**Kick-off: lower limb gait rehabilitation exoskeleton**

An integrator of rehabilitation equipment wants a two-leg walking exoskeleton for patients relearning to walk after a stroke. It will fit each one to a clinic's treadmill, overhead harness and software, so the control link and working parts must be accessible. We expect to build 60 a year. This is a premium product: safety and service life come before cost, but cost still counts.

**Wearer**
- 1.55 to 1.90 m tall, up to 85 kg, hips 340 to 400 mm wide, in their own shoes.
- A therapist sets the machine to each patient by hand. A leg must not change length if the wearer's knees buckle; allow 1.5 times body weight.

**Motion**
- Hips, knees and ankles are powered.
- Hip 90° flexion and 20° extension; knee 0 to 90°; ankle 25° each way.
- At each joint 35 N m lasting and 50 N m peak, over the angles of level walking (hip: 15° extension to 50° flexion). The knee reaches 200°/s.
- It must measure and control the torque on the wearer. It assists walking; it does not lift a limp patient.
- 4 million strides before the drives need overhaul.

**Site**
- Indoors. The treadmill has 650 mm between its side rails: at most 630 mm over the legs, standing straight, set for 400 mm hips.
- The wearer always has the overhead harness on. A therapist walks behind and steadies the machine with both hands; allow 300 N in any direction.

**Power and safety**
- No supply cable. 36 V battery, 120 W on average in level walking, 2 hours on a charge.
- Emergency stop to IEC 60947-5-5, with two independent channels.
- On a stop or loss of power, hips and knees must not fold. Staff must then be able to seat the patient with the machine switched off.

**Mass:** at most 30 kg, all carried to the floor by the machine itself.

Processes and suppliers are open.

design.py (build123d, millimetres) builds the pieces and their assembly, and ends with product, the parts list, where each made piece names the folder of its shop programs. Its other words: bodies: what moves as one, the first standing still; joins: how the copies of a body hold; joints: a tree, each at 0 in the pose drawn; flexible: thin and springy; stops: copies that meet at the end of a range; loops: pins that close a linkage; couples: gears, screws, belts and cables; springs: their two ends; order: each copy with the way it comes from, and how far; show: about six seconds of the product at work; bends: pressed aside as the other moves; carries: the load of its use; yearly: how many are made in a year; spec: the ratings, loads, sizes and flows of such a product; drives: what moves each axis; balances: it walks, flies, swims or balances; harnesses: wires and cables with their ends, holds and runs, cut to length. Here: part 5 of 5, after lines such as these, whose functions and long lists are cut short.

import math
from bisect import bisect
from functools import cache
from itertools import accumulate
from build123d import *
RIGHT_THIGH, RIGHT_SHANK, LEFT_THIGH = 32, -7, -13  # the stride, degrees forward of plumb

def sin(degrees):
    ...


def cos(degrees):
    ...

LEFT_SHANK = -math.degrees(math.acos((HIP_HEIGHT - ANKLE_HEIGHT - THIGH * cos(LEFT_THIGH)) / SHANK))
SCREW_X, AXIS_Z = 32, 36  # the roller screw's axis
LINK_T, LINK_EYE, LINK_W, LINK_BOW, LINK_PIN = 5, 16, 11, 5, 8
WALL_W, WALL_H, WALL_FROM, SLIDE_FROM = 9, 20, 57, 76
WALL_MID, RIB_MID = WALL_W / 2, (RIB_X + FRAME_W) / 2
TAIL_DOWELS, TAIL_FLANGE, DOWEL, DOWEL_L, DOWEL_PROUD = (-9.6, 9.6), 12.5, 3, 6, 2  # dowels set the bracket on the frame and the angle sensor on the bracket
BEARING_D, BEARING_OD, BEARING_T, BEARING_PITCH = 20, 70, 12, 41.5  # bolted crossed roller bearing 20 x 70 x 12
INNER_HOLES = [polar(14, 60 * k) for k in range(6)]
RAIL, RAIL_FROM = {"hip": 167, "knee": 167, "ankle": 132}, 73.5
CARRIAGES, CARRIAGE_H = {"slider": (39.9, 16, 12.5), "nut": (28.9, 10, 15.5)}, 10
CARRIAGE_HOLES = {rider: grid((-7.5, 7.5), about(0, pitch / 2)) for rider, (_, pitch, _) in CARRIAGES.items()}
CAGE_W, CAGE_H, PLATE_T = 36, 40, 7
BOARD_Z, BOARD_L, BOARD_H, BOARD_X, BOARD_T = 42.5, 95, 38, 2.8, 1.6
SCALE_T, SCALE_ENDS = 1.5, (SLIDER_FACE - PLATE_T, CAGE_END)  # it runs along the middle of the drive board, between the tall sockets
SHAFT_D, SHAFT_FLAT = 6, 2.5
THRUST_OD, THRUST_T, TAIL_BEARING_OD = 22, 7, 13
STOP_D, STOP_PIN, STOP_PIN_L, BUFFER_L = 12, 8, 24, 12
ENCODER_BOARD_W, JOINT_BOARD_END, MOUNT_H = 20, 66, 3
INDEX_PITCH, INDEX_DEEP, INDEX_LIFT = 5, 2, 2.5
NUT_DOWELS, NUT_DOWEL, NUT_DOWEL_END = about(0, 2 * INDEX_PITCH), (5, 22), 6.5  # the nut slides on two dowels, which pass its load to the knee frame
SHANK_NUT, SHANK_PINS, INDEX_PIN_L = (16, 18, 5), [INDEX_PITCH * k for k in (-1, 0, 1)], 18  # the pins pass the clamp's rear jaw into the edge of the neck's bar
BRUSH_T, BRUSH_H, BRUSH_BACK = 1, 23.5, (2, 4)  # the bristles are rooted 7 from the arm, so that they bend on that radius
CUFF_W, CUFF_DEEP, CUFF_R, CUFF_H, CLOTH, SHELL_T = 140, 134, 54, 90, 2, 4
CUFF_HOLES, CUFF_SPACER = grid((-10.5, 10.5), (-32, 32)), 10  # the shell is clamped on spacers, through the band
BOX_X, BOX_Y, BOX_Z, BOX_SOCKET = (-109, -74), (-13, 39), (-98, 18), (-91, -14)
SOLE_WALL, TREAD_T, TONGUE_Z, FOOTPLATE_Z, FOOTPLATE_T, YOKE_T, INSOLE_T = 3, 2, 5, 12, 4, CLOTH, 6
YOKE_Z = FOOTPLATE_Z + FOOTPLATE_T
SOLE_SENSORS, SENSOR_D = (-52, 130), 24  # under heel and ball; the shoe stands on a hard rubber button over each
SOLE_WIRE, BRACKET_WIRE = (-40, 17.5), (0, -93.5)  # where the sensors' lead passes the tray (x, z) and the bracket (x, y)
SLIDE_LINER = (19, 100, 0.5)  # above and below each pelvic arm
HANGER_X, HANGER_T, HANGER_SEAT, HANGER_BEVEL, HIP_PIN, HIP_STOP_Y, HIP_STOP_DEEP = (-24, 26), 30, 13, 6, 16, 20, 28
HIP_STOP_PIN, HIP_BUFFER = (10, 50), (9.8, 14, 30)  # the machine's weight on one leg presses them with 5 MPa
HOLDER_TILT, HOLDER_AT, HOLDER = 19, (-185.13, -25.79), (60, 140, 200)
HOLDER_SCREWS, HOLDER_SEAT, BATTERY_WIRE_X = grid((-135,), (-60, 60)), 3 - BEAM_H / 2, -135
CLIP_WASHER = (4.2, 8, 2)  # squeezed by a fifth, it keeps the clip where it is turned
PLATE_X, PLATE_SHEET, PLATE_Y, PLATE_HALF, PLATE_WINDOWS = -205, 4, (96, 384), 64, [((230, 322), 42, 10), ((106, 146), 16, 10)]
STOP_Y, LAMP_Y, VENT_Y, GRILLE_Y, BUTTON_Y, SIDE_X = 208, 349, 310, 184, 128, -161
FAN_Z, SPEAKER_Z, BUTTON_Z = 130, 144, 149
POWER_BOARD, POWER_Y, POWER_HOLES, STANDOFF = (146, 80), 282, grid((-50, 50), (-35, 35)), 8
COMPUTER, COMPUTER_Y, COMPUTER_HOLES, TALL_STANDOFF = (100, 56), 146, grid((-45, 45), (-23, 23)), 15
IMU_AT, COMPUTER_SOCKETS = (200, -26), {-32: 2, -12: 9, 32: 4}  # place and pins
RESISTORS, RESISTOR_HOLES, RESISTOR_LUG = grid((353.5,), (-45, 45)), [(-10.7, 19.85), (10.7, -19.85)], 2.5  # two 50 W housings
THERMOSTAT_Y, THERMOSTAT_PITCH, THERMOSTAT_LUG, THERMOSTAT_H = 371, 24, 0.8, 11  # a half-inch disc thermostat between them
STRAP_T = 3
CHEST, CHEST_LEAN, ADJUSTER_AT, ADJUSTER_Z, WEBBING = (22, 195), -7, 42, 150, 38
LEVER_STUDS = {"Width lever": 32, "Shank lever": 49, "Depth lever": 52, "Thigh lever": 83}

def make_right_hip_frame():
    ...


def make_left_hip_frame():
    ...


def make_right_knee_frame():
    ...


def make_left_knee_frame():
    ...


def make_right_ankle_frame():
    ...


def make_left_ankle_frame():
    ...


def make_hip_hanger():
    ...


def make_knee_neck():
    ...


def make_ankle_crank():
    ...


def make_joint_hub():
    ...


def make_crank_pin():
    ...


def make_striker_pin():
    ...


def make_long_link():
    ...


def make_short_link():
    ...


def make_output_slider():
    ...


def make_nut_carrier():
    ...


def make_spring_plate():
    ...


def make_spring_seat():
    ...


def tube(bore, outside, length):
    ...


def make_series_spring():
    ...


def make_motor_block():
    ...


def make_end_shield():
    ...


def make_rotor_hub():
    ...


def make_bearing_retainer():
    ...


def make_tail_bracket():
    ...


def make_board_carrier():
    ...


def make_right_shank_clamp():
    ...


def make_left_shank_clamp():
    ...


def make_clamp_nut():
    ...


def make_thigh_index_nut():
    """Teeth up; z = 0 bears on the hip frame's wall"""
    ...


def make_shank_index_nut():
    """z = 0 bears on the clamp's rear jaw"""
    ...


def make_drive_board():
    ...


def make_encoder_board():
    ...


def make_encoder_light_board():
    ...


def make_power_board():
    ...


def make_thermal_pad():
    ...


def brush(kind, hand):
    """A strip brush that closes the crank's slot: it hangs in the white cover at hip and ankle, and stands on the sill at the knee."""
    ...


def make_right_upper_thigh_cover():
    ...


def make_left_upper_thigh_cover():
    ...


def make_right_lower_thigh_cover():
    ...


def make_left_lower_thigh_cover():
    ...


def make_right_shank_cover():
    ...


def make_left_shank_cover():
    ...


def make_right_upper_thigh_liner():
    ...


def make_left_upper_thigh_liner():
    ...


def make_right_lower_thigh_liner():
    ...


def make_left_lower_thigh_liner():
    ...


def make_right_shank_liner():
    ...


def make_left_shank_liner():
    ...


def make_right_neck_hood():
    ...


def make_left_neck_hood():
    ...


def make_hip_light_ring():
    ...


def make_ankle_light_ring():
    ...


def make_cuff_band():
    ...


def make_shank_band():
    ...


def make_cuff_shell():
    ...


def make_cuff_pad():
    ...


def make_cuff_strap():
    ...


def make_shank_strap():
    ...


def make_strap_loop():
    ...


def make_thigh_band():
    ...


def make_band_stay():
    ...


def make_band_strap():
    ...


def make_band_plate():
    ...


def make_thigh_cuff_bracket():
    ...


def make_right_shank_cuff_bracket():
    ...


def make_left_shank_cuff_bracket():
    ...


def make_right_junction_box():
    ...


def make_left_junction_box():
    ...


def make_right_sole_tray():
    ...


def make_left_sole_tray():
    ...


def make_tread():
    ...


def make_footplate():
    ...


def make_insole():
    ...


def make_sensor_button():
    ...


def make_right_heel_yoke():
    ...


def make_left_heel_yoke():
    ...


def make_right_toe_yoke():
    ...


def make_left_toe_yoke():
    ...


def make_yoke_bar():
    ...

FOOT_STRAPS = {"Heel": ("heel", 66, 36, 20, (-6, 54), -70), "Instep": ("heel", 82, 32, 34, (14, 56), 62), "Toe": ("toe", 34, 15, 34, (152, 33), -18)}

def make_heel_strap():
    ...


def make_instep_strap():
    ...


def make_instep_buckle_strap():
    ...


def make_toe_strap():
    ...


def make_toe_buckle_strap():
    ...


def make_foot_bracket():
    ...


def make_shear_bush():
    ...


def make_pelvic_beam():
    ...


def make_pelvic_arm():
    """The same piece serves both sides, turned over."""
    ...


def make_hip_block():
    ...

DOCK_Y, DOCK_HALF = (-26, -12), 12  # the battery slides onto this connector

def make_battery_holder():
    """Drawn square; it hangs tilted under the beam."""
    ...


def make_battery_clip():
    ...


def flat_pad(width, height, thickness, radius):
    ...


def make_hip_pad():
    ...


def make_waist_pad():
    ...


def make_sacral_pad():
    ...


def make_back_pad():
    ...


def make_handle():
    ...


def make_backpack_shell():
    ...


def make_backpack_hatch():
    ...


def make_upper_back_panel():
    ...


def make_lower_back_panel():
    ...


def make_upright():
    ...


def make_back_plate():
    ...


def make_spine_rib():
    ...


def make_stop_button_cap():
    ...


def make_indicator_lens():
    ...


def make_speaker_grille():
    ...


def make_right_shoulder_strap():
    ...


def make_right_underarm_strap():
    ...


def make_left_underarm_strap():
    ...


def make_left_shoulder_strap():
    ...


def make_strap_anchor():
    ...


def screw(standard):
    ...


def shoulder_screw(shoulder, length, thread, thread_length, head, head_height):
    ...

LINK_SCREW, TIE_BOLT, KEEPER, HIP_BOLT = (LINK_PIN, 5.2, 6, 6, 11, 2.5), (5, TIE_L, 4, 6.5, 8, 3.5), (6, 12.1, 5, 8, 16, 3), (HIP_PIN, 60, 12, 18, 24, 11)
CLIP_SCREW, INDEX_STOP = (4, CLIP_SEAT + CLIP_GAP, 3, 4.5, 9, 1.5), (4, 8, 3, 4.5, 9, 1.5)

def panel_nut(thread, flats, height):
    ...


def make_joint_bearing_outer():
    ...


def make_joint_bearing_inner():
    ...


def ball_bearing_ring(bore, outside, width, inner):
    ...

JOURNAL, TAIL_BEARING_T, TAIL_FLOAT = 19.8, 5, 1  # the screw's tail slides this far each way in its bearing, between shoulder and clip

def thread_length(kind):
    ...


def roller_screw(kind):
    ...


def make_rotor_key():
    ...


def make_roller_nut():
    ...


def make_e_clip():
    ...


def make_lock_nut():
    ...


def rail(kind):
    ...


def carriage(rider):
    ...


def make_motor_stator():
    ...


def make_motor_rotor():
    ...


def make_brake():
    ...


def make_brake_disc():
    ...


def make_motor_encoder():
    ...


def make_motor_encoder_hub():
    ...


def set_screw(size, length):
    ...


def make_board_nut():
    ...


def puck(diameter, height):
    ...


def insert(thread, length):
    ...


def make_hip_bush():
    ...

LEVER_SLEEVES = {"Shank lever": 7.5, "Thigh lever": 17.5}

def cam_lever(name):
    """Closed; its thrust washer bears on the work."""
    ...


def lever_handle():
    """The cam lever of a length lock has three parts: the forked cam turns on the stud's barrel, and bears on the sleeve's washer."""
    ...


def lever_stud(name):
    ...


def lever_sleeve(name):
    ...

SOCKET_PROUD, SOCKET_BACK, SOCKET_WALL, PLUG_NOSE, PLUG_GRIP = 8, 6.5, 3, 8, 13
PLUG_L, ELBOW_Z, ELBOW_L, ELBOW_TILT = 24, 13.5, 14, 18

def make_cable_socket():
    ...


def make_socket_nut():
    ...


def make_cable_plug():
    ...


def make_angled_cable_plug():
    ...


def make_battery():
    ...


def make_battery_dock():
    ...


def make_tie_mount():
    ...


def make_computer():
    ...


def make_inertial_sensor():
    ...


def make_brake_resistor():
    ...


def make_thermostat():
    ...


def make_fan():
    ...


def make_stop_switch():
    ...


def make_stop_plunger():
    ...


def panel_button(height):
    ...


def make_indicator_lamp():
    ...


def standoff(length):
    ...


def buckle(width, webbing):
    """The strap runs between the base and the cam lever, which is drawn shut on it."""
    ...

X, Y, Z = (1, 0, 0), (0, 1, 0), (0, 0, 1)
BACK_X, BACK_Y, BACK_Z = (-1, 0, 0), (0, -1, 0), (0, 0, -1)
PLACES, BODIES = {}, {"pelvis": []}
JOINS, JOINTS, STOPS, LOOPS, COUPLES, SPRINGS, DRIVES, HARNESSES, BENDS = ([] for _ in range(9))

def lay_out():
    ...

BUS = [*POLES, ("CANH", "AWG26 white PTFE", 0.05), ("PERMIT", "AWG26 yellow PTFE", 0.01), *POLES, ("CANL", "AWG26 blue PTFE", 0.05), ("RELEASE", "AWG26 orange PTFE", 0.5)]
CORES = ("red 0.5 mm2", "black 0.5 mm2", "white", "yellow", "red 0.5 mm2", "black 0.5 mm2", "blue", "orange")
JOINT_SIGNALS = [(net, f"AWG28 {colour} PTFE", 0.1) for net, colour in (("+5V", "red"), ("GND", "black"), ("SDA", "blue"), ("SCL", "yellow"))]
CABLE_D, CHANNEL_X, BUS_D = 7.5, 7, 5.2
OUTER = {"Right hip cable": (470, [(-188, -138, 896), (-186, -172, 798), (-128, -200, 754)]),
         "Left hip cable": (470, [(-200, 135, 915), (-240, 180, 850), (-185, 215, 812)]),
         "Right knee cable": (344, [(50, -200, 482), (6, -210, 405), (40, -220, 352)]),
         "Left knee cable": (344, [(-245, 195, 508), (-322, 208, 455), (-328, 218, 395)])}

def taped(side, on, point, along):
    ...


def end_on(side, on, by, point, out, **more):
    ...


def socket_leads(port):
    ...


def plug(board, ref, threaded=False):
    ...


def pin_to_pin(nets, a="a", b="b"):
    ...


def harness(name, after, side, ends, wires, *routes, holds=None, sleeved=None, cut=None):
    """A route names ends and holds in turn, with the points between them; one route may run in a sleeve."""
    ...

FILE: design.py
def leg_wiring(word, drives, shoe, level, ports, holds, after):
    hip, knee, ankle = drives.values()
    hand = hip.side.hand
    low, high = ("J2", "J1")[::hand]  # the left boards are turned over
    hip_port, box_port, shank_port = map(socket_leads, ports)
    bus, ridge = pin_to_pin(BUS), WALL_H + MOUNT_H + BUS_D / 2
    harness(f"{word} hip feed", after, hip.side, {"a": hip_port, "b": plug(hip.parts["board"], low)}, bus,
            ["a", (54.5, 59, 26), (55, 64, 16), "floor", (18, 65, 11), (12.5, 68, 20), (WALL_MID, 80, ridge), "wall", "b"], holds=hip.parts["holds"])
    harness(f"{word} thigh loop", after, hip.side, {"a": plug(hip.parts["board"], high), "b": plug(knee.parts["board"], "J3")}, bus,
            ["a", (CHANNEL_X, 105, 56), (2, 90, 51), (-3, 105, 45), (-3, 140, 45), "b"])
    harness(f"{word} knee outlet", after, knee.side, {"a": plug(knee.parts["board"], low), "b": box_port}, bus,
            ["a", "wall", (WALL_MID, 84, ridge), (-2, 73, 24), (-8, 67, 14), (-17, 66, 5), "floor", (-50, 67, 5), (-55.3, 78, 8), (-55.5, 108, 8), (-63, 121, 8), (-82, 137, 2), (BOX_SOCKET[0], 130, BOX_SOCKET[1]), "b"], holds={**knee.parts["holds"], **holds})
    harness(f"{word} ankle feed", after, ankle.side, {"a": shank_port, "b": plug(ankle.parts["board"], low)}, bus,
            ["a", (-10, 196, 31), "carrier", (-12, 104, 30), (-3, 86, 30), (CHANNEL_X, 98, 30), "b"], holds=ankle.parts["holds"])
    for kind, own in drives.items():
        ends = {"a": plug(own.parts["board"], "J6"), "b": plug(own.parts["encoder"], "J1")}
        if kind != "ankle":
            harness(f"{word} {kind} joint lead", after, own.side, ends, pin_to_pin(JOINT_SIGNALS), ["a", (8, 110, 44), "b"])
            continue
        sole, z = shoe["side"], YOKE_Z + 0.9

        def under_foot(*points):
            return [sole.point(x, hand * y, height) for x, y, height in points]

        ends.update(heel=end_on(sole, shoe["sensors"][0], "lead", (SOLE_SENSORS[0], -12 * hand, z + 0.3), (0, -hand, 0)), toe=end_on(sole, shoe["sensors"][1], "lead", (SOLE_SENSORS[1] - 12, 0, z), BACK_X))
        fixings = {"fork": taped(sole, shoe["plate"], (SOLE_WIRE[0], -34 * hand, z + 0.3), (0, hand, 0)), "arch": taped(sole, shoe["plate"], (58, 0, z), X), "crank": own.parts["crank tie"], "post": own.parts["tail tie"]}
        ends["a"]["fitted_in_place"] = ends["b"]["fitted_in_place"] = True
        wires = [[net, f"a.{pin}", end, "AWG30 black PTFE", 0.01] for net, pin, end in (("HEEL", 5, "heel.1"), ("TOE", 6, "toe.1"), ("+3V3", 7, "heel.2"), ("+3V3", 8, "toe.2"))]
        harness(f"{word} ankle joint and sole lead", shoe["fitted"], own.side, ends, pin_to_pin(JOINT_SIGNALS) + wires, ["a", (2, 90, 51), "b"],
                ["a", (-3, 85, 39), "post", (-9.5, 40, 25), (-14, 26, 23), level.point(-27, 6, 23), level.point(-19, -15, 24), "crank"],
                ["crank", *under_foot((BRACKET_WIRE[0], BRACKET_WIRE[1] - 1, 68), (*BRACKET_WIRE, 44), (-5, -90, 34), (-16, -84, 26), (-36, -64, 18), (SOLE_WIRE[0], -50, SOLE_WIRE[1])), "fork"],
                ["fork", "heel"], ["fork", *under_foot((-39, -10, z), (-30, 0, z)), "arch", "toe"], holds=fixings, sleeved=2)


def pack_wiring(sides, parts, tilted):
    side, board, after = sides[0], parts["board"], parts["last"]
    for word, own, ref, port, hold in zip(("Right", "Left"), sides, ("J2", "J3"), parts["ports"], parts["holds"]):
        nets = [(f"{net}_{word.upper()}>{net}" if net in ("+36V", "RELEASE") else net, *wire) for net, *wire in BUS]
        harness(f"{word} leg feed", after, own, {"a": {**plug(board, ref), "keyed": "by the lead's length"}, "b": socket_leads(port)}, pin_to_pin(nets),
                ["a", (-192, 200, 52), "plate", (-175, 85, 98), "b"], holds={"plate": hold})

    def leads(size, amps, *nets):
        return pin_to_pin([(net, f"{size} {colour} silicone", amps) for net, colour in zip(nets, ("red", "black", "white", "blue", "orange", "yellow", "grey", "violet", "brown"))])

    def computer(k):
        place, pins = list(COMPUTER_SOCKETS.items())[k]
        return end_on(side, parts["computer"], f"JST PH {pins}", (PLATE_X + PLATE_SHEET + TALL_STANDOFF + 7.6, COMPUTER_Y + 22, -place), X, row=side.way(Z))

    harness("Battery lead", after, side, {"a": plug(board, "J1", True), "b": end_on(tilted, parts["dock"], "lead", (HOLDER[0] - 3, DOCK_Y[1], 0), Y)}, pin_to_pin([("GND", "AWG14 black silicone", 20), ("VBAT", "AWG14 red silicone", 20)]),
            ["a", (-142, 225, -16), (-150, 140, -6), (-166, 92, 0), "upright"], ["upright", (BATTERY_WIRE_X, 28, 0), (BATTERY_WIRE_X + 1, -28, 0), "b"], holds={"upright": parts["battery tie"]}, sleeved=0)
    for name, a, b, wires, points in (
            ("Stop lead", plug(board, "J4"), end_on(side, parts["stop"], "solder", (PLATE_X + PLATE_SHEET + 26, STOP_Y, 0), X, row=side.way(Z), pitch=4), leads("AWG26", 0.1, "ENABLE", "RUN", "+12V_COOL", "+12V_COIL"), [(-145, 228, 8)]),
            ("Power button lead", plug(board, "J5"), end_on(side, parts["button"], "solder", (SIDE_X, BUTTON_Y, BUTTON_Z - 20), BACK_Z, row=side.way(Y), pitch=6), leads("AWG24", 0.4, "VBAT_LOGIC", "VBAT_ON"), [(-165, 290, 60), (-190, 252, 63), "plate", (-172, 190, 76), (-160, 135, 100)]),
            ("Fan lead", plug(board, "J6"), end_on(side, parts["fan"], "lead", (SIDE_X, VENT_Y - 20, FAN_Z - 5), BACK_Y), leads("AWG26", 0.1, "+12V", "GND"), [(-160, 296, 70), (SIDE_X, 272, 108)]),
            ("Lamp lead", plug(board, "J7"), end_on(side, parts["lamp"], "lead", (PLATE_X + 14, LAMP_Y, 0), X), leads("AWG28", 0.02, "+12V", "GND"), [(-165, 334, 0)]),
            ("Thermostat lead", plug(board, "J11"), end_on(side, parts["thermostat"], "lead", (PLATE_X + PLATE_SHEET + THERMOSTAT_H, THERMOSTAT_Y, 0), X), leads("AWG26", 0.1, "+12V", "+12V_COOL"), [(-168, 364, 14), (-163, 335, 55)]),
            ("Release button lead", {**plug(board, "J10"), "keyed": "by the lead's length"}, end_on(side, parts["release"], "solder", (SIDE_X, BUTTON_Y, 20 - BUTTON_Z), Z, row=side.way(Y), pitch=6), leads("AWG22", 0.4, "VBAT_RELEASE", "RELEASING"), [(-168, 238, -62), "plate", (-172, 170, -80), (-160, 135, -100)]),
            ("Computer lead", plug(board, "J8"), computer(1), leads("AWG26", 0.45, "+12V_CPU", "GND", "CANH", "CANL", "ENABLE", "STOP_SENSE", "CUT_SENSE", "BUS_SENSE", "DUMP_SENSE"), [(-142, 232, 20), (-145, 185, 14)]),
            ("Loudspeaker lead", computer(0), end_on(side, parts["speaker"], "lead", (SIDE_X, GRILLE_Y, SPEAKER_Z - 6), BACK_Z), leads("AWG28", 0.3, "SPK+", "SPK-"), [(-158, 172, 55)]),
            ("Inertial sensor lead", {**computer(2), "keyed": "by the lead's length"}, end_on(side, parts["imu"], "lead", (PLATE_X + PLATE_SHEET + 11, *IMU_AT), X), leads("AWG28", 0.05, "+5V", "GND", "IMU_TX", "IMU_RX"), [(-158, 186, -29)])):
        harness(name, after, side, {"a": a, "b": b}, wires, ["a", *points, "b"], holds={"plate": parts["button ties"][name]} if "plate" in points else None)
    left, right = (end_on(side, name, "lead", (PLATE_X + PLATE_SHEET + 16, *at), X) for name, at in zip(parts["resistors"], RESISTORS))
    in_series = [[net, a, b, "AWG20 white PTFE", 2.8] for net, a, b in (("VDUMP", "a.1", "left.1"), ("DUMP_LINK", "left.2", "right.1"), ("DUMP", "right.2", "a.2"))]
    harness("Brake resistor lead", after, side, {"a": plug(board, "J9"), "left": left, "right": right}, in_series, ["a", "fork"], ["fork", "left"], ["fork", (-152, 352, 0), (-160, 353, 36), "right"],
            holds={"fork": {"at": side.point(-158, 332, -42), "along": side.way(Y)}})


def outer_cable(bench, name, *ports):
    ends = {}
    for key, port in zip("ab", ports):
        side, point, out, angled = port["side"], port["point"], port["out"], port["angled"]
        drawn = bench.on(side, port["body"]).put("Angled cable plug" if angled else "Cable plug", side.facing(point, out, angled), out, 12, join=(port["socket"], "snap"))
        way = Vector(angled) * cos(ELBOW_TILT) + Vector(out) * sin(ELBOW_TILT) if angled else Vector(out)
        at = Vector(point) + (Vector(out) * ELBOW_Z + way * ELBOW_L if angled else way * PLUG_L)
        ends[key] = end_on(side, port["socket"], "push-pull 8", tuple(at), tuple(way), drawn=drawn)
    length, points = OUTER[name]
    cores = [[net, str(k + 1), str(k + 1), colour, amps] for k, ((net, _, amps), colour) in enumerate(zip(BUS, CORES))]
    HARNESSES.append({"name": name, "ends": ends, "runs": [["a", length, *map(list, points), "b"]], "cables": [{"kind": "8x0.25 PUR robot cable, twisted pairs", "d": CABLE_D, "from": "a", "to": "b", "cores": cores}]})


# ---------------------------------------------------------------- the product
ORDER = lay_out()
STRONG_ALLOY, ALLOY, SHEET_ALLOY = "aluminium 7075-T6", "aluminium 6061-T6", "aluminium 5052-H32"
WHITE, DARK, ANODISED, BEARING_STEEL = "#f2f2f2 paint", "#3c3c3e paint", "anodised aluminium", ("bearing steel", "ground steel")
MOTOR = "frameless brushless servo motor 50 x 14 with thermistor, 36 V 200 W, 0.54 N m at 9.5 A, peak 1.75 N m, 6000 rpm"
BRAKE = "spring-applied power-off brake 48 x 14, 0.62 N m, released by 24 V and held by 7 V 1.4 W"
MOTOR_ENCODER = "multi-turn absolute kit encoder 33 mm with flange, no battery, SSI, 5 V"
RAILS = {short: f"profile rail and carriages miniature 9, {RAIL[kind]} long, with one long carriage (2.55 kN) and one standard" for short, kind in (("Long", "hip"), ("Short", "ankle"))}
SCREWS = {short: f"planetary roller screw and nut 7 x 2, thread {thread_length(kind):g} long, dynamic 9.3 kN, static 11.4 kN" for short, kind in (("Long", "hip"), ("Short", "ankle"))}  # as Rollvis RV 7 x 2
LOCK_LEVERS = {name: f"quick-release cam lever with sleeve, stud M5 x {LEVER_STUDS[name]}, 4 kN, lift {INDEX_LIFT} in half a turn" for name in LEVER_SLEEVES}
COARSE = {3: 0.5, 4: 0.7, 5: 0.8, 6: 1, 12: 1.75}


def copies(piece, part):
    return [Part(part.wrapped.Moved(place.wrapped)) for place in PLACES[piece]]


def made(piece, material, finish):
    return {piece: {"folder": piece.lower().replace(" ", "_"), "material": material, "finish": finish}}


def unit(name, material, finish, grams=None, threads=()):
    return {"bought": name, "material": material, "finish": finish, **({"grams": grams} if grams else {}), **({"threads": threads} if threads else {})}


def male(size, start, end, pitch=None, at=(0, 0)):
    return {"male": True, "d": size, "pitch": pitch or COARSE[size], "from": [*at, start], "to": [*at, end]}


def female(*sizes, **more):
    return {**male(*sizes, **more), "male": False}


def stride(right, left, seconds):
    """A moment of the gait: for each leg the thigh's and the shank's angle forward of plumb, and the sole's tilt toes up."""
    move = {}
    for tag, (thigh, shank, sole), (thigh0, shank0) in (("right", right, (RIGHT_THIGH, RIGHT_SHANK)), ("left", left, (LEFT_THIGH, LEFT_SHANK))):
        move.update({f"{tag} hip": thigh - thigh0, f"{tag} knee": round(thigh - shank - thigh0 + shank0, 2), f"{tag} ankle": round(sole - shank + shank0, 2)})
    return {"move": move, "seconds": seconds}


LEADING, TRAILING = (RIGHT_THIGH, RIGHT_SHANK, 0), (LEFT_THIGH, LEFT_SHANK, 0)
STANCE = [(27, -19, 0), (19, -27, 0), (4, -31, 0), TRAILING]
SWING_THROUGH = [(2, -58, -34), (42, -38, -10), (56, -6, 10), LEADING]

if __name__ == "__main__":
    assembly = Compound(children=[
        *copies("Right hip frame", make_right_hip_frame()),  # Right hip frame
        *copies("Left hip frame", make_left_hip_frame()),  # Left hip frame
        *copies("Right knee frame", make_right_knee_frame()),  # Right knee frame
        *copies("Left knee frame", make_left_knee_frame()),  # Left knee frame
        *copies("Right ankle frame", make_right_ankle_frame()),  # Right ankle frame
        *copies("Left ankle frame", make_left_ankle_frame()),  # Left ankle frame
        *copies("Right shank clamp", make_right_shank_clamp()),  # Right shank clamp
        *copies("Left shank clamp", make_left_shank_clamp()),  # Left shank clamp
        *copies("Hip hanger", make_hip_hanger()),  # Hip hanger
        *copies("Ankle crank", make_ankle_crank()),  # Ankle crank
        *copies("Joint hub", make_joint_hub()),  # Joint hub
        *copies("Long link", make_long_link()),  # Long link
        *copies("Short link", make_short_link()),  # Short link
        *copies("Output slider", make_output_slider()),  # Output slider
        *copies("Nut carrier", make_nut_carrier()),  # Nut carrier
        *copies("Spring plate", make_spring_plate()),  # Spring plate
        *copies("Spring seat", make_spring_seat()),  # Spring seat
        *copies("Tail bracket", make_tail_bracket()),  # Tail bracket
        *copies("Foot bracket", make_foot_bracket()),  # Foot bracket
        *copies("Bearing retainer", make_bearing_retainer()),  # Bearing retainer
        *copies("Footplate", make_footplate()),  # Footplate
        *copies("Yoke bar", make_yoke_bar()),  # Yoke bar
        *copies("Pelvic arm", make_pelvic_arm()),  # Pelvic arm
        *copies("Upright", make_upright()),  # Upright
        *copies("Spine rib", make_spine_rib()),  # Spine rib
        *copies("Knee neck", make_knee_neck()),  # Knee neck
        *copies("Motor block", make_motor_block()),  # Motor block
        *copies("End shield", make_end_shield()),  # End shield
        *copies("Rotor hub", make_rotor_hub()),  # Rotor hub
        *copies("Board carrier", make_board_carrier()),  # Board carrier
        *copies("Pelvic beam", make_pelvic_beam()),  # Pelvic beam
        *copies("Hip block", make_hip_block()),  # Hip block
        *copies("Handle", make_handle()),  # Handle
        *copies("Cuff shell", make_cuff_shell()),  # Cuff shell
        *copies("Crank pin", make_crank_pin()),  # Crank pin
        *copies("Striker pin", make_striker_pin()),  # Striker pin
        *copies("Shear bush", make_shear_bush()),  # Shear bush
        *copies("Clamp nut", make_clamp_nut()),  # Clamp nut
        *copies("Thigh index nut", make_thigh_index_nut()),  # Thigh index nut
        *copies("Shank index nut", make_shank_index_nut()),  # Shank index nut
        *copies("Series spring", make_series_spring()),  # Series spring
        *copies("Thigh cuff bracket", make_thigh_cuff_bracket()),  # Thigh cuff bracket
        *copies("Back plate", make_back_plate()),  # Back plate
        *copies("Right shank cuff bracket", make_right_shank_cuff_bracket()),  # Right shank cuff bracket
        *copies("Left shank cuff bracket", make_left_shank_cuff_bracket()),  # Left shank cuff bracket
        *copies("Right upper thigh cover", make_right_upper_thigh_cover()),  # Right upper thigh cover
        *copies("Left upper thigh cover", make_left_upper_thigh_cover()),  # Left upper thigh cover
        *copies("Right lower thigh cover", make_right_lower_thigh_cover()),  # Right lower thigh cover
        *copies("Left lower thigh cover", make_left_lower_thigh_cover()),  # Left lower thigh cover
        *copies("Right shank cover", make_right_shank_cover()),  # Right shank cover
        *copies("Left shank cover", make_left_shank_cover()),  # Left shank cover
        *copies("Right sole tray", make_right_sole_tray()),  # Right sole tray
        *copies("Left sole tray", make_left_sole_tray()),  # Left sole tray
        *copies("Right upper thigh liner", make_right_upper_thigh_liner()),  # Right upper thigh liner

        *copies("Left upper thigh liner", make_left_upper_thigh_liner()),  # Left upper thigh liner
        *copies("Right lower thigh liner", make_right_lower_thigh_liner()),  # Right lower thigh liner
        *copies("Left lower thigh liner", make_left_lower_thigh_liner()),  # Left lower thigh liner
        *copies("Right shank liner", make_right_shank_liner()),  # Right shank liner
        *copies("Left shank liner", make_left_shank_liner()),  # Left shank liner
        *copies("Right neck hood", make_right_neck_hood()),  # Right neck hood
        *copies("Left neck hood", make_left_neck_hood()),  # Left neck hood
        *copies("Right junction box", make_right_junction_box()),  # Right junction box
        *copies("Left junction box", make_left_junction_box()),  # Left junction box
        *copies("Backpack shell", make_backpack_shell()),  # Backpack shell
        *copies("Backpack hatch", make_backpack_hatch()),  # Backpack hatch
        *copies("Battery holder", make_battery_holder()),  # Battery holder
        *copies("Battery clip", make_battery_clip()),  # Battery clip
        *copies("Upper back panel", make_upper_back_panel()),  # Upper back panel
        *copies("Lower back panel", make_lower_back_panel()),  # Lower back panel
        *copies("Band plate", make_band_plate()),  # Band plate
        *copies("Band stay", make_band_stay()),  # Band stay
        *copies("Strap anchor", make_strap_anchor()),  # Strap anchor
        *copies("Speaker grille", make_speaker_grille()),  # Speaker grille
        *copies("Stop button cap", make_stop_button_cap()),  # Stop button cap
        *copies("Indicator lens", make_indicator_lens()),  # Indicator lens
        *copies("Hip light ring", make_hip_light_ring()),  # Hip light ring
        *copies("Ankle light ring", make_ankle_light_ring()),  # Ankle light ring
        *copies("Cuff band", make_cuff_band()),  # Cuff band
        *copies("Cuff strap", make_cuff_strap()),  # Cuff strap
        *copies("Shank band", make_shank_band()),  # Shank band
        *copies("Shank strap", make_shank_strap()),  # Shank strap
        *copies("Thigh band", make_thigh_band()),  # Thigh band
        *copies("Band strap", make_band_strap()),  # Band strap
        *copies("Heel strap", make_heel_strap()),  # Heel strap
        *copies("Instep strap", make_instep_strap()),  # Instep strap
        *copies("Toe strap", make_toe_strap()),  # Toe strap
        *copies("Right heel yoke", make_right_heel_yoke()),  # Right heel yoke
        *copies("Left heel yoke", make_left_heel_yoke()),  # Left heel yoke
        *copies("Right toe yoke", make_right_toe_yoke()),  # Right toe yoke
        *copies("Left toe yoke", make_left_toe_yoke()),  # Left toe yoke
        *copies("Instep buckle strap", make_instep_buckle_strap()),  # Instep buckle strap
        *copies("Toe buckle strap", make_toe_buckle_strap()),  # Toe buckle strap
        *copies("Right underarm strap", make_right_underarm_strap()),  # Right underarm strap
        *copies("Left underarm strap", make_left_underarm_strap()),  # Left underarm strap
        *copies("Right shoulder strap", make_right_shoulder_strap()),  # Right shoulder strap
        *copies("Left shoulder strap", make_left_shoulder_strap()),  # Left shoulder strap
        *copies("Cuff pad", make_cuff_pad()),  # Cuff pad
        *copies("Hip pad", make_hip_pad()),  # Hip pad
        *copies("Waist pad", make_waist_pad()),  # Waist pad
        *copies("Sacral pad", make_sacral_pad()),  # Sacral pad
        *copies("Back pad", make_back_pad()),  # Back pad
        *copies("Insole", make_insole()),  # Insole
        *copies("Tread", make_tread()),  # Tread
        *copies("Sensor button", make_sensor_button()),  # Sensor button
        *copies("Thermal pad", make_thermal_pad()),  # Thermal pad
        *copies("Drive board", make_drive_board()),  # Drive board
        *copies("Encoder board", make_encoder_board()),  # Encoder board
        *copies("Encoder light board", make_encoder_light_board()),  # Encoder light board
        *copies("Power board", make_power_board()),  # Power board
        *copies("Rail screw", screw("ISO4762 M3x8")),  # Rail screw
        *copies("Bearing screw", screw("ISO4762 M3x14")),  # Bearing screw
        *copies("Hub screw", screw("ISO4762 M3x35")),  # Hub screw
        *copies("Motor screw", screw("ISO4762 M3x10")),  # Motor screw
        *copies("Brake screw", screw("ISO4762 M3x20")),  # Brake screw
        *copies("Motor encoder screw", screw("ISO7380 M3x6")),  # Motor encoder screw
        *copies("Retainer screw", screw("ISO10642 M3x10")),  # Retainer screw
        *copies("Motor block screw", screw("ISO10642 M4x10")),  # Motor block screw
        *copies("Rotor set screw", set_screw(3, 5)),  # Rotor set screw
        *copies("Rotor key", make_rotor_key()),  # Rotor key
        *copies("Hood screw", screw("ISO4762 M4x12")),  # Hood screw
        *copies("Rib screw", screw("ISO4762 M4x10")),  # Rib screw
        *copies("Holder screw", screw("ISO4762 M5x12")),  # Holder screw
        *copies("Carriage screw", screw("ISO10642 M3x6")),  # Carriage screw
        *copies("Small sunk screw", screw("ISO10642 M3x8")),  # Small sunk screw
        *copies("Drive board screw", screw("ISO10642 M3x10")),  # Drive board screw
        *copies("Yoke screw", screw("ISO10642 M3x16")),  # Yoke screw
        *copies("Seat screw", screw("ISO10642 M3x12")),  # Seat screw
        *copies("Tail screw", screw("ISO10642 M3x20")),  # Tail screw
        *copies("Cuff screw", screw("ISO10642 M4x10")),  # Cuff screw
        *copies("Block screw", screw("ISO10642 M4x12")),  # Block screw
        *copies("Bracket screw", screw("ISO10642 M4x12")),  # Bracket screw
        *copies("Band screw", screw("ISO10642 M4x20")),  # Band screw
        *copies("Stay screw", screw("ISO7380 M4x6")),  # Stay screw
        *copies("Upright screw", screw("ISO10642 M6x16")),  # Upright screw
        *copies("Board screw", screw("ISO7380 M3x6")),  # Board screw
        *copies("Footplate screw with thread lock", screw("ISO7380 M5x10")),  # Footplate screw with thread lock
        *copies("Ankle screw", screw("ISO7380 M5x20")),  # Ankle screw
        *copies("Back plate screw with thread lock", screw("ISO4762 M5x30")),  # Back plate screw with thread lock
        *copies("Handle screw with thread lock", screw("ISO7380 M6x16")),  # Handle screw with thread lock
        *copies("Cover screw", screw("TAPPING 2.9x9.5")),  # Cover screw
        *copies("Long tapping screw", screw("TAPPING 2.9x16")),  # Long tapping screw
        *copies("Sole insert", insert(3, 6)),  # Sole insert
        *copies("Holder insert", insert(5, 8)),  # Holder insert
        *copies("Encoder magnet", puck(6, 3)),  # Encoder magnet
        *copies("Clip insert", insert(3, 6)),  # Clip insert
        *copies("Clip friction washer", tube(*CLIP_WASHER)),  # Clip friction washer
        *copies("Cuff spacer", tube(4.3, CUFF_SPACER, CLOTH)),  # Cuff spacer
        *copies("Drive board nut", make_board_nut()),  # Drive board nut
        *copies("Stop pin", puck(STOP_PIN, STOP_PIN_L)),  # Stop pin
        *copies("Dowel", puck(DOWEL, DOWEL_L)),  # Dowel
        *copies("Thigh index dowel", puck(*NUT_DOWEL)),  # Thigh index dowel
        *copies("Shank index pin", puck(DOWEL, INDEX_PIN_L)),  # Shank index pin
        *copies("Index stop screw", shoulder_screw(*INDEX_STOP)),  # Index stop screw
        *copies("Link screw", shoulder_screw(*LINK_SCREW)),  # Link screw
        *copies("Tie bolt", shoulder_screw(*TIE_BOLT)),  # Tie bolt
        *copies("Keeper screw", shoulder_screw(*KEEPER)),  # Keeper screw
        *copies("Clip screw", shoulder_screw(*CLIP_SCREW)),  # Clip screw
        *copies("Hip bolt", shoulder_screw(*HIP_BOLT)),  # Hip bolt
        *copies("Joint bearing outer ring", make_joint_bearing_outer()),  # Joint bearing outer ring
        *copies("Joint bearing inner ring", make_joint_bearing_inner()),  # Joint bearing inner ring
        *copies("Thrust bearing outer ring", ball_bearing_ring(8, THRUST_OD, THRUST_T, False)),  # Thrust bearing outer ring
        *copies("Tail bearing outer ring", tube(8.5, TAIL_BEARING_OD, TAIL_BEARING_T)),  # Tail bearing outer ring
        *copies("Thrust bearing inner ring", ball_bearing_ring(8, THRUST_OD, THRUST_T, True)),  # Thrust bearing inner ring
        *copies("Tail bearing inner ring", tube(SHAFT_D, 8.2, TAIL_BEARING_T)),  # Tail bearing inner ring
        *copies("Long roller screw", roller_screw("hip")),  # Long roller screw
        *copies("Long roller screw nut", make_roller_nut()),  # Long roller screw nut
        *copies("Long rail", rail("hip")),  # Long rail
        *copies("Long rail carriage", carriage("nut")),  # Long rail carriage
        *copies("Long rail slider carriage", carriage("slider")),  # Long rail slider carriage
        *copies("Short roller screw", roller_screw("ankle")),  # Short roller screw
        *copies("Short roller screw nut", make_roller_nut()),  # Short roller screw nut
        *copies("Short rail", rail("ankle")),  # Short rail
        *copies("Short rail carriage", carriage("nut")),  # Short rail carriage
        *copies("Short rail slider carriage", carriage("slider")),  # Short rail slider carriage
        *copies("Motor stator", make_motor_stator()),  # Motor stator
        *copies("Motor rotor", make_motor_rotor()),  # Motor rotor
        *copies("Lock nut", make_lock_nut()),  # Lock nut
        *copies("Screw clip", make_e_clip()),  # Screw clip
        *copies("Brake", make_brake()),  # Brake
        *copies("Brake disc", make_brake_disc()),  # Brake disc
        *copies("Motor encoder", make_motor_encoder()),  # Motor encoder
        *copies("Motor encoder hub", make_motor_encoder_hub()),  # Motor encoder hub
        *copies("Link bush", tube(LINK_PIN, LINK_PIN + 2, LINK_T)),  # Link bush
        *copies("Hip bush", make_hip_bush()),  # Hip bush
        *copies("Hip thrust washer", tube(HIP_PIN + 0.2, 28, 2)),  # Hip thrust washer
        *copies("Stop buffer", tube(STOP_PIN - 0.2, STOP_D, BUFFER_L)),  # Stop buffer
        *copies("Hip stop pin", puck(*HIP_STOP_PIN)),  # Hip stop pin
        *copies("Hip stop buffer", tube(*HIP_BUFFER)),  # Hip stop buffer
        *copies("Hip stop set screw", set_screw(4, 10)),  # Hip stop set screw
        *copies("Slide liner", flat_pad(*SLIDE_LINER, 1)),  # Slide liner
        *copies("Magnetic scale", flat_pad(SCALE_ENDS[1] - SCALE_ENDS[0], 8, SCALE_T, 0)),  # Magnetic scale
        *copies("Deflection sensor head", flat_pad(8, 7, SCREW_X - CAGE_W / 2 - SCALE_T - BOARD_X - BOARD_T - 0.6, 0.5)),  # Deflection sensor head
        *copies("Width lever", cam_lever("Width lever")),  # Width lever
        *copies("Shank lever", lever_handle()),  # Shank lever
        *copies("Shank lever stud", lever_stud("Shank lever")),  # Shank lever stud
        *copies("Shank lever sleeve", lever_sleeve("Shank lever")),  # Shank lever sleeve
        *copies("Depth lever", cam_lever("Depth lever")),  # Depth lever
        *copies("Thigh lever", lever_handle()),  # Thigh lever
        *copies("Thigh lever stud", lever_stud("Thigh lever")),  # Thigh lever stud
        *copies("Thigh lever sleeve", lever_sleeve("Thigh lever")),  # Thigh lever sleeve
        *copies("Cable socket", make_cable_socket()),  # Cable socket
        *copies("Cable plug", make_cable_plug()),  # Cable plug
        *copies("Angled cable plug", make_angled_cable_plug()),  # Angled cable plug
        *copies("Right hip brush", brush("hip", 1)),  # Right hip brush
        *copies("Left hip brush", brush("hip", -1)),  # Left hip brush
        *copies("Right knee brush", brush("knee", 1)),  # Right knee brush
        *copies("Left knee brush", brush("knee", -1)),  # Left knee brush
        *copies("Right ankle brush", brush("ankle", 1)),  # Right ankle brush
        *copies("Left ankle brush", brush("ankle", -1)),  # Left ankle brush
        *copies("Socket nut", make_socket_nut()),  # Socket nut
        *copies("Button nut", panel_nut(16, 19, 2.5)),  # Button nut
        *copies("Battery", make_battery()),  # Battery
        *copies("Computer", make_computer()),  # Computer
        *copies("Inertial sensor", make_inertial_sensor()),  # Inertial sensor
        *copies("Fan", make_fan()),  # Fan
        *copies("Brake resistor", make_brake_resistor()),  # Brake resistor
        *copies("Thermostat", make_thermostat()),  # Thermostat
        *copies("Loudspeaker", puck(30, 6)),  # Loudspeaker
        *copies("Emergency stop switch", make_stop_switch()),  # Emergency stop switch
        *copies("Emergency stop plunger", make_stop_plunger()),  # Emergency stop plunger
        *copies("Power button", panel_button(3.5)),  # Power button
        *copies("Brake release button", panel_button(1.5)),  # Brake release button
        *copies("Indicator lamp", make_indicator_lamp()),  # Indicator lamp
        *copies("Lamp nut", panel_nut(8, 10, 2)),  # Lamp nut
        *copies("Board standoff", standoff(STANDOFF)),  # Board standoff
        *copies("Computer standoff", standoff(TALL_STANDOFF)),  # Computer standoff
        *copies("Sole force sensor", puck(SENSOR_D, YOKE_T)),  # Sole force sensor
        *copies("Tie mount", make_tie_mount()),  # Tie mount
        *copies("Battery dock", make_battery_dock()),  # Battery dock
        *copies("Strap loop", make_strap_loop()),  # Strap loop
        *copies("Binding buckle", buckle(FOOT_STRAPS["Toe"][3], CLOTH)),  # Binding buckle
        *copies("Strap adjuster", buckle(WEBBING, STRAP_T)),  # Strap adjuster
    ])

product = {
    "name": "Lower limb gait rehabilitation exoskeleton",
    "yearly": 60,
    "pieces": {
        **made("Right hip frame", STRONG_ALLOY, ANODISED),
        **made("Left hip frame", STRONG_ALLOY, ANODISED),
        **made("Right knee frame", STRONG_ALLOY, ANODISED),
        **made("Left knee frame", STRONG_ALLOY, ANODISED),
        **made("Right ankle frame", STRONG_ALLOY, ANODISED),
        **made("Left ankle frame", STRONG_ALLOY, ANODISED),
        **made("Right shank clamp", STRONG_ALLOY, ANODISED),
        **made("Left shank clamp", STRONG_ALLOY, ANODISED),
        **made("Hip hanger", STRONG_ALLOY, ANODISED),
        **made("Ankle crank", STRONG_ALLOY, ANODISED),
        **made("Joint hub", STRONG_ALLOY, ANODISED),
        **made("Long link", STRONG_ALLOY, ANODISED),
        **made("Short link", STRONG_ALLOY, ANODISED),
        **made("Output slider", STRONG_ALLOY, ANODISED),
        **made("Nut carrier", STRONG_ALLOY, ANODISED),
        **made("Spring plate", STRONG_ALLOY, ANODISED),
        **made("Spring seat", STRONG_ALLOY, ANODISED),
        **made("Tail bracket", STRONG_ALLOY, ANODISED),
        **made("Foot bracket", STRONG_ALLOY, ANODISED),
        **made("Bearing retainer", STRONG_ALLOY, ANODISED),
        **made("Footplate", STRONG_ALLOY, ANODISED),
        **made("Yoke bar", STRONG_ALLOY, "black anodised aluminium"),
        **made("Pelvic arm", STRONG_ALLOY, ANODISED),
        **made("Upright", STRONG_ALLOY, ANODISED),
        **made("Spine rib", STRONG_ALLOY, ANODISED),
        **made("Knee neck", STRONG_ALLOY, "black anodised aluminium"),
        **made("Motor block", STRONG_ALLOY, ANODISED),
        **made("End shield", STRONG_ALLOY, ANODISED),
        **made("Rotor hub", STRONG_ALLOY, ANODISED),
        **made("Board carrier", ALLOY, ANODISED),
        **made("Pelvic beam", ALLOY, ANODISED),
        **made("Hip block", ALLOY, ANODISED),
        **made("Handle", ALLOY, ANODISED),
        **made("Cuff shell", ALLOY, ANODISED),
        **made("Crank pin", "stainless steel 303", "stainless steel"),
        **made("Striker pin", "stainless steel 303", "stainless steel"),
        **made("Shear bush", "stainless steel 303", "stainless steel"),
        **made("Clamp nut", "stainless steel 303", "stainless steel"),
        **made("Series spring", "spring steel", "blackened steel"),
        **made("Thigh cuff bracket", SHEET_ALLOY, ANODISED),
        **made("Back plate", SHEET_ALLOY, ANODISED),
        **made("Right shank cuff bracket", SHEET_ALLOY, "black anodised aluminium"),
        **made("Left shank cuff bracket", SHEET_ALLOY, "black anodised aluminium"),
        **made("Right upper thigh cover", "PA12", WHITE),
        **made("Left upper thigh cover", "PA12", WHITE),
        **made("Right lower thigh cover", "PA12", WHITE),
        **made("Left lower thigh cover", "PA12", WHITE),
        **made("Right shank cover", "PA12", WHITE),
        **made("Left shank cover", "PA12", WHITE),
        **made("Right sole tray", "PA12", WHITE),
        **made("Left sole tray", "PA12", WHITE),
        **made("Right upper thigh liner", "PA12", DARK),
        **made("Left upper thigh liner", "PA12", DARK),
        **made("Right lower thigh liner", "PA12", DARK),
        **made("Left lower thigh liner", "PA12", DARK),
        **made("Right shank liner", "PA12", DARK),
        **made("Left shank liner", "PA12", DARK),
        **made("Right neck hood", "PA12", DARK),
        **made("Left neck hood", "PA12", DARK),
        **made("Right junction box", "PA12", "#d2d2d4 paint"),
        **made("Left junction box", "PA12", "#d2d2d4 paint"),
        **made("Backpack shell", "PA12", WHITE),
        **made("Backpack hatch", "PA12", WHITE),
        **made("Battery holder", "PA12", WHITE),
        **made("Battery clip", "PA12", WHITE),
        **made("Upper back panel", "PA12", DARK),
        **made("Lower back panel", "PA12", DARK),
        **made("Band plate", ALLOY, "black anodised aluminium"),
        **made("Band stay", ALLOY, "black anodised aluminium"),
        **made("Strap anchor", "PA12", "black plastic"),
        **made("Speaker grille", "PA12", "#8c8c8c paint"),
        **made("Stop button cap", "PA12", "#b3191f paint"),
        **made("Indicator lens", "resin", "#5fe88a plastic"),
        **made("Hip light ring", "acrylic", "#12f4f8 plastic"),
        **made("Ankle light ring", "acrylic", "#12f4f8 plastic"),
        **made("Cuff band", "fabric", "black fabric"),
        **made("Cuff strap", "fabric", "black fabric"),
        **made("Shank band", "fabric", "black fabric"),
        **made("Shank strap", "fabric", "black fabric"),
        **made("Thigh band", "fabric", "black fabric"),
        **made("Band strap", "fabric", "black fabric"),
        **made("Heel strap", "fabric", "black fabric"),
        **made("Instep strap", "fabric", "black fabric"),
        **made("Toe strap", "fabric", "black fabric"),
        **made("Right heel yoke", "fabric", "black fabric"),
        **made("Left heel yoke", "fabric", "black fabric"),
        **made("Right toe yoke", "fabric", "black fabric"),
        **made("Left toe yoke", "fabric", "black fabric"),
        **made("Instep buckle strap", "fabric", "black fabric"),
        **made("Toe buckle strap", "fabric", "black fabric"),
        **made("Right underarm strap", "fabric", "black fabric"),
        **made("Left underarm strap", "fabric", "black fabric"),
        **made("Right shoulder strap", "fabric", "black fabric"),
        **made("Left shoulder strap", "fabric", "black fabric"),
        **made("Cuff pad", "foam", "black foam"),
        **made("Hip pad", "foam", "black foam"),
        **made("Waist pad", "foam", "black foam"),
        **made("Sacral pad", "foam", "black foam"),
        **made("Back pad", "foam", "black foam"),
        **made("Insole", "foam", "#9a9a9a foam"),
        **made("Tread", "rubber", "light grey rubber"),
        **made("Sensor button", "rubber", "#9a9a9a rubber"),
        **made("Thermal pad", "silicone", "grey rubber"),
        **made("Drive board", "FR4", "green paint"),
        **made("Encoder board", "FR4", "green paint"),
        **made("Encoder light board", "FR4", "green paint"),
        **made("Power board", "FR4", "green paint"),
        **made("Thigh index nut", "alloy steel 42CrMo4", "blackened steel"),
        **made("Shank index nut", "stainless steel 303", "stainless steel"),
        "Rail screw": {"bought": "ISO4762 M3x8"},
        "Bearing screw": {"bought": "ISO4762 M3x14"},
        "Hub screw": {"bought": "ISO4762 M3x35"},
        "Motor screw": {"bought": "ISO4762 M3x10"},
        "Brake screw": {"bought": "ISO4762 M3x20"},
        "Motor encoder screw": {"bought": "ISO7380 M3x6"},
        "Retainer screw": {"bought": "ISO10642 M3x10"},
        "Motor block screw": {"bought": "ISO10642 M4x10"},
        "Rotor set screw": {"bought": "ISO4026 M3x5"},
        "Rotor key": unit("parallel key DIN6885 A 2 x 2 x 12, steel C45", "steel C45", "bright steel", 0.4),
        "Hood screw": {"bought": "ISO4762 M4x12"},
        "Rib screw": {"bought": "ISO4762 M4x10"},
        "Holder screw": {"bought": "ISO4762 M5x12"},
        "Carriage screw": {"bought": "ISO10642 M3x6"},
        "Small sunk screw": {"bought": "ISO10642 M3x8"},
        "Drive board screw": {"bought": "ISO10642 M3x10"},
        "Yoke screw": {"bought": "ISO10642 M3x16"},
        "Seat screw": {"bought": "ISO10642 M3x12"},
        "Tail screw": {"bought": "ISO10642 M3x20"},
        "Cuff screw": {"bought": "ISO10642 M4x10"},
        "Block screw": {"bought": "ISO10642 M4x12"},
        "Bracket screw": {"bought": "ISO10642 M4x12"},
        "Band screw": {"bought": "ISO10642 M4x20"},
        "Stay screw": {"bought": "ISO7380 M4x6", "finish": "zinc steel"},
        "Upright screw": {"bought": "ISO10642 M6x16", "finish": "zinc steel"},
        "Board screw": {"bought": "ISO7380 M3x6"},
        "Footplate screw with thread lock": {"bought": "ISO7380 M5x10"},
        "Ankle screw": {"bought": "ISO7380 M5x20", "finish": "zinc steel"},
        "Back plate screw with thread lock": {"bought": "ISO4762 M5x30"},
        "Handle screw with thread lock": {"bought": "ISO7380 M6x16"},
        "Cover screw": {"bought": "TAPPING 2.9x9.5"},
        "Long tapping screw": {"bought": "TAPPING 2.9x16"},
        "Sole insert": {"bought": "INSERT M3x6"},
        "Holder insert": {"bought": "INSERT M5x8"},
        "Encoder magnet": {"bought": "MAGNET 6x3"},
        "Clip insert": {"bought": "INSERT M3x6"},
        "Clip friction washer": unit("EPDM rubber washer 4.2 x 8 x 2, 60 Shore A", "EPDM rubber", "black rubber", 0.1),
        "Cuff spacer": unit("spacer washer 4.3 x 10 x 2", "aluminium", ANODISED, 0.4),
        "Drive board nut": {"bought": "ISO10511 M3"},
        "Stop pin": unit("hardened dowel pin 8 m6 x 24, steel, ISO 8734", "hardened steel", "ground steel", 9.4),
        "Dowel": unit("hardened dowel pin 3 m6 x 6, steel, ISO 8734", "hardened steel", "ground steel", 0.3),
        "Thigh index dowel": unit("hardened dowel pin 5 m6 x 22, steel, ISO 8734", "hardened steel", "ground steel", 3.4),
        "Shank index pin": unit("hardened dowel pin 3 m6 x 18, steel, ISO 8734", "hardened steel", "ground steel", 1),
        "Index stop screw": unit("low-head shoulder screw 4 x 8, M3, thread lock", "alloy steel", "blackened steel", threads=[male(INDEX_STOP[2], -INDEX_STOP[1], -INDEX_STOP[1] - INDEX_STOP[3])]),
        "Link screw": unit("low-head shoulder screw 8 x 5.2, M6, thread lock", "alloy steel", "blackened steel", threads=[male(LINK_SCREW[2], -LINK_SCREW[1], -LINK_SCREW[1] - LINK_SCREW[3])]),
        "Tie bolt": unit("shoulder screw 5 x 80, M4, 12.9, thread lock", "alloy steel", "blackened steel", threads=[male(TIE_BOLT[2], -TIE_BOLT[1], -TIE_BOLT[1] - TIE_BOLT[3])]),
        "Keeper screw": unit("broad-head shoulder screw 6 x 12.1, head 16, M5, thread lock", "alloy steel", "blackened steel", threads=[male(KEEPER[2], -KEEPER[1], -KEEPER[1] - KEEPER[3])]),
        "Clip screw": unit("low-head shoulder screw 4 x 3, M3, thread lock", "alloy steel", "blackened steel", threads=[male(CLIP_SCREW[2], -CLIP_SCREW[1], -CLIP_SCREW[1] - CLIP_SCREW[3])]),
        "Hip bolt": unit("shoulder screw 16 x 60, M12, ISO 7379, thread lock", "alloy steel", "blackened steel", threads=[male(HIP_BOLT[2], -HIP_BOLT[1], -HIP_BOLT[1] - HIP_BOLT[3])]),
        "Joint bearing outer ring": unit("bolted crossed roller bearing 20 x 70 x 12, static 8.35 kN", *BEARING_STEEL, 205),
        "Joint bearing inner ring": unit("bolted crossed roller bearing 20 x 70 x 12, static 8.35 kN", *BEARING_STEEL, 85, [female(3, BEARING_T, 0, at=p) for p in INNER_HOLES]),
        "Thrust bearing outer ring": unit("angular contact ball bearing 708, 8 x 22 x 7, sealed", *BEARING_STEEL, 8),
        "Tail bearing outer ring": {"bought": "BEARING 686"},
        "Thrust bearing inner ring": unit("angular contact ball bearing 708, 8 x 22 x 7, sealed", *BEARING_STEEL, 4),
        "Tail bearing inner ring": {"bought": "BEARING 686"},
        "Long roller screw": unit(SCREWS["Long"], *BEARING_STEEL, 81, [male(8, -2 * THRUST_T + 1, -JOURNAL, 1)]),
        "Long roller screw nut": unit(SCREWS["Long"], *BEARING_STEEL, 82),
        "Long rail": unit(RAILS["Long"], *BEARING_STEEL, 63),
        "Long rail carriage": unit(RAILS["Long"], *BEARING_STEEL, 16, [female(3, CARRIAGE_H, CARRIAGE_H - 3, at=p) for p in CARRIAGE_HOLES["nut"]]),
        "Long rail slider carriage": unit(RAILS["Long"], *BEARING_STEEL, 26, [female(3, CARRIAGE_H, CARRIAGE_H - 3, at=p) for p in CARRIAGE_HOLES["slider"]]),
        "Short roller screw": unit(SCREWS["Short"], *BEARING_STEEL, 68, [male(8, -2 * THRUST_T + 1, -JOURNAL, 1)]),
        "Short roller screw nut": unit(SCREWS["Short"], *BEARING_STEEL, 82),
        "Short rail": unit(RAILS["Short"], *BEARING_STEEL, 50),
        "Short rail carriage": unit(RAILS["Short"], *BEARING_STEEL, 16, [female(3, CARRIAGE_H, CARRIAGE_H - 3, at=p) for p in CARRIAGE_HOLES["nut"]]),
        "Short rail slider carriage": unit(RAILS["Short"], *BEARING_STEEL, 26, [female(3, CARRIAGE_H, CARRIAGE_H - 3, at=p) for p in CARRIAGE_HOLES["slider"]]),
        "Motor stator": unit(MOTOR, "steel", "black paint", 100),
        "Motor rotor": unit(MOTOR, "steel", "bright steel", 35),
        "Lock nut": unit("bearing lock nut M8x1, self-locking", "steel", "blackened steel", 4, [female(8, 0, 6, 1)]),
        "Screw clip": {"bought": "DIN6799 5"},
        "Brake": unit(BRAKE, "steel", "zinc steel", 110),
        "Brake disc": unit(BRAKE, "steel", "blackened steel", 10),
        "Motor encoder": unit(MOTOR_ENCODER, "plastic", "black plastic", 18),
        "Motor encoder hub": unit(MOTOR_ENCODER, "steel", "bright steel", 3),
        "Link bush": unit("wrapped composite bush 8 x 10 x 5", "bronze", "bronze", 1),
        "Hip bush": unit("flanged composite bush 16 x 18 x 12, flange 24", "bronze", "bronze", 6),
        "Hip thrust washer": unit("PTFE washer 16 x 28 x 2", "PTFE", "black plastic", 2),
        "Stop buffer": unit("urethane buffer sleeve 7.8 x 12 x 12, 90 Shore A", "polyurethane rubber", "black rubber", 1),
        "Hip stop pin": unit("hardened dowel pin 10 m6 x 50, steel, ISO 8734", "hardened steel", "ground steel", 31),
        "Hip stop buffer": unit("urethane buffer sleeve 9.8 x 14 x 30, 95 Shore A", "polyurethane rubber", "black rubber", 3),
        "Hip stop set screw": {"bought": "ISO4026 M4x10", "finish": "blackened steel"},
        "Slide liner": unit("self-adhesive wear strip of nylon with MoS2, 19 x 0.5, 100 long", "PA6", "black plastic", 1),
        "Magnetic scale": unit("self-adhesive magnetic scale on a steel carrier, 2 mm poles", "stainless steel", "dark grey paint", 11),
        "Deflection sensor head": unit("linear magnetic encoder head, board mounted, 3.3 V, 2 micron", "plastic", "black plastic", 1),
        "Width lever": unit("quick-release cam lever, stud M5 x 32, 4 kN", "steel", ANODISED, 28, [male(5, 16 - LEVER_STUDS["Width lever"], -LEVER_STUDS["Width lever"])]),
        "Shank lever": unit(LOCK_LEVERS["Shank lever"], "steel", ANODISED, 17),
        "Shank lever stud": unit(LOCK_LEVERS["Shank lever"], "steel", ANODISED, 12, [male(5, 16 - LEVER_STUDS["Shank lever"], -LEVER_STUDS["Shank lever"])]),
        "Shank lever sleeve": unit(LOCK_LEVERS["Shank lever"], "steel", ANODISED, 4),
        "Depth lever": unit("quick-release cam lever, stud M5 x 52, 4 kN", "steel", ANODISED, 31, [male(5, 16 - LEVER_STUDS["Depth lever"], -LEVER_STUDS["Depth lever"])]),
        "Thigh lever": unit(LOCK_LEVERS["Thigh lever"], "steel", ANODISED, 17),
        "Thigh lever stud": unit(LOCK_LEVERS["Thigh lever"], "steel", ANODISED, 17, [male(5, 16 - LEVER_STUDS["Thigh lever"], -LEVER_STUDS["Thigh lever"])]),
        "Thigh lever sleeve": unit(LOCK_LEVERS["Thigh lever"], "steel", ANODISED, 8),
        "Cable socket": unit("push-pull panel socket with leads, 8 contacts of 5 A, keyed, rear mounted, M12 x 1 with two flats", "brass", "black plastic", 7, [male(12, -SOCKET_WALL, SOCKET_PROUD, 1)]),
        "Cable plug": unit("push-pull plug, 8 contacts of 5 A, keyed, for 7.5 mm cable", "PA6", "black plastic", 7),
        "Angled cable plug": unit("angled push-pull plug, 8 contacts of 5 A, keyed, for 7.5 mm cable", "PA6", "black plastic", 8),
        **{f"{word} {kind} brush": {**unit(f"strip brush with 0.15 nylon bristles on a flexible self-adhesive back, {BRUSH_H} high, {length} long", "PA6", "#c8c8c8 plastic", length / 50), "flexible": True}
           for word in ("Right", "Left") for kind, length in (("hip", 227), ("knee", 193), ("ankle", 147))},
        "Socket nut": unit("ring nut M12x1, 15 across two flats, 7.5 high", "aluminium", "black anodised aluminium", 2, [female(12, 0, SOCKET_PROUD - 0.5, 1)]),
        "Button nut": unit("hex lock nut M16x1, 19 across flats, 2.5 high", "brass", "nickel", 3, [female(16, 0, 2.5, 1)]),
        "Battery": unit("lithium-ion battery pack 36 V 10 Ah, 360 Wh, 20 A, with protection board and thermistor", "plastic", "#242424 plastic", 1790),
        "Computer": unit("single-board computer 12 V 5 W with CAN and 2.4 GHz radio", "FR4", "green paint", 70),
        "Inertial sensor": unit("inertial sensor module, 6 axes, 5 V", "aluminium", "orange paint", 15),
        "Fan": unit("axial fan 40 x 40 x 10, 12 V 1 W, 11 m3/h", "plastic", "black plastic", 14),
        "Brake resistor": unit("aluminium-housed wirewound resistor with leads, 8.2 ohm, size 50", "aluminium", ANODISED, 32),
        "Thermostat": unit("bimetal disc thermostat with leads, 70 C, opens when hot, gold contacts", "phenolic", "black plastic", 6),
        "Loudspeaker": unit("loudspeaker 30 mm, 8 ohm 1 W", "steel", "black paint", 9),
        "Emergency stop switch": unit("emergency stop switch 16 mm to IEC 60947-5-5, push to latch, pull to release, 2 NC with direct opening, 3 A", "plastic", "black plastic", 18, [male(16, 0, 12, 1)]),
        "Emergency stop plunger": unit("emergency stop switch 16 mm to IEC 60947-5-5, push to latch, pull to release, 2 NC with direct opening, 3 A", "plastic", "black plastic", 3),
        "Power button": unit("panel push button 16 mm, latching, raised, 3 A", "stainless steel", WHITE, 14, [male(16, 0, -14, 1)]),
        "Brake release button": unit("panel push button 16 mm, momentary, flush, 5 A at 48 V DC", "stainless steel", WHITE, 14, [male(16, 0, -14, 1)]),
        "Indicator lamp": unit("LED pilot lamp 8 mm, green, 12 V 0.2 W", "plastic", "green plastic", 3, [male(8, 0, -10, 0.75)]),
        "Lamp nut": unit("hex lock nut M8x0.75, 10 across flats, 2 high", "brass", "nickel", 0.6, [female(8, 0, 2, 0.75)]),
        "Board standoff": unit("hexagon standoff M3 x 8, male-female", "brass", "nickel", 2, [male(3, 0, -5), female(3, STANDOFF, STANDOFF - 6)]),
        "Computer standoff": unit("hexagon standoff M3 x 15, male-female", "brass", "nickel", 3, [male(3, 0, -5), female(3, TALL_STANDOFF, TALL_STANDOFF - 6)]),
        "Sole force sensor": unit("film force sensor 24 mm with elastomer puck, 1 kN", "plastic", "grey plastic", 2),
        "Tie mount": unit("self-adhesive cable tie mount 8 x 8", "PA6", "white plastic", 0.3),
        "Battery dock": unit("blind-mate battery connector with leads, 2 blades, 60 V 30 A", "plastic", "black plastic", 8),
        "Strap loop": unit("sew-on strap loop for 90 mm webbing", "acetal", "#c8c8c8 plastic", 7),
        "Binding buckle": unit("cam buckle for 34 mm webbing", "acetal", "black plastic", 7),
        "Strap adjuster": unit("cam buckle for 38 mm webbing", "acetal", "black plastic", 12),
    },
    "bodies": BODIES,
    "joins": JOINS,  # all machine screws without a lock nut are set in thread lock, and the brass inserts are knurled and set hot
    "joints": JOINTS,
    "stops": STOPS,
    "loops": LOOPS,
    "couples": COUPLES,
    "springs": SPRINGS,
    "bends": BENDS,
    "drives": DRIVES,
    # Battery, 36 V 20 A: from its dock by an XT60 lead to the power board, through the main fuse.
    # Leg bus, 36 V, 10 A a leg (15 A for seconds; the drives limit their sum to that): through the hip cable to the hip's drive board, on to the knee's, and through the knee cable to the ankle's; a CAN pair runs with it. Both cables unplug at both ends.
    # Two rails of 12 V 0.5 A (relay coils, chopper, fan and lamp; computer with inertial sensor and loudspeaker): converters on the power board, behind the power button.
    # The stop has two channels: one contact turns off a transistor switch, and the other drops the relays behind it, of which the main one can break 20 A DC.
    # Either contact also takes the 12 V off the stop line, which runs with the bus: without it a gate on each drive board shuts the bridge and sets the brake, whatever the bus and the firmware do.
    # The computer stays on, reads the stop and the voltage behind each breaker, and withdraws its enable until the therapist starts again.
    # Above 45 V a chopper turns the energy of lowering the wearer into heat in two 50 W resistors in series, 123 W while it is on; stuck on, it would draw 108 W from a full pack.
    # The computer reads the chopper's output, and at 70 C a thermostat between the resistors opens the stop's second channel.
    # Release line, 0.5 A a leg: while the button in the left flank is held it frees the brakes, and feeds nothing else, so that the wearer can be seated.
    # It has its own fuse ahead of the main one, and works with the stop latched, the machine off, or a pack too low to drive.
    # Each drive board feeds its motor (9.5 A, 14.5 at peak) and reads its thermistor, its multi-turn absolute encoder, the joint's absolute encoder and the scale on the slider.
    # The springs' deflection, and so the torque, is the nut's place less the slider's: both encoders know theirs at power-up, and the scale refines the slider's.
    # Hip and knee boards hold their brakes off through the encoder's plug, and let go under 30 V: a stop or any loss of power locks these joints. The ankle's board reads the force sensors under heel and ball.
    "harnesses": HARNESSES,
    "order": ORDER,
    "balances": True,  # it walks with its wearer, steadied by a therapist or an overhead harness, and does not stand alone
    "carries": [{"on": ["Footplate-1", "Footplate-2"], "newtons": 834}],
    "spec": {"grams": 24600, "volts": 36, "watts": 120, "run_hours": 2},
    "show": [*(stride(a, b, 0.75) for a, b in zip(STANCE, SWING_THROUGH)), *(stride(b, a, 0.75) for a, b in zip(STANCE, SWING_THROUGH))],
}
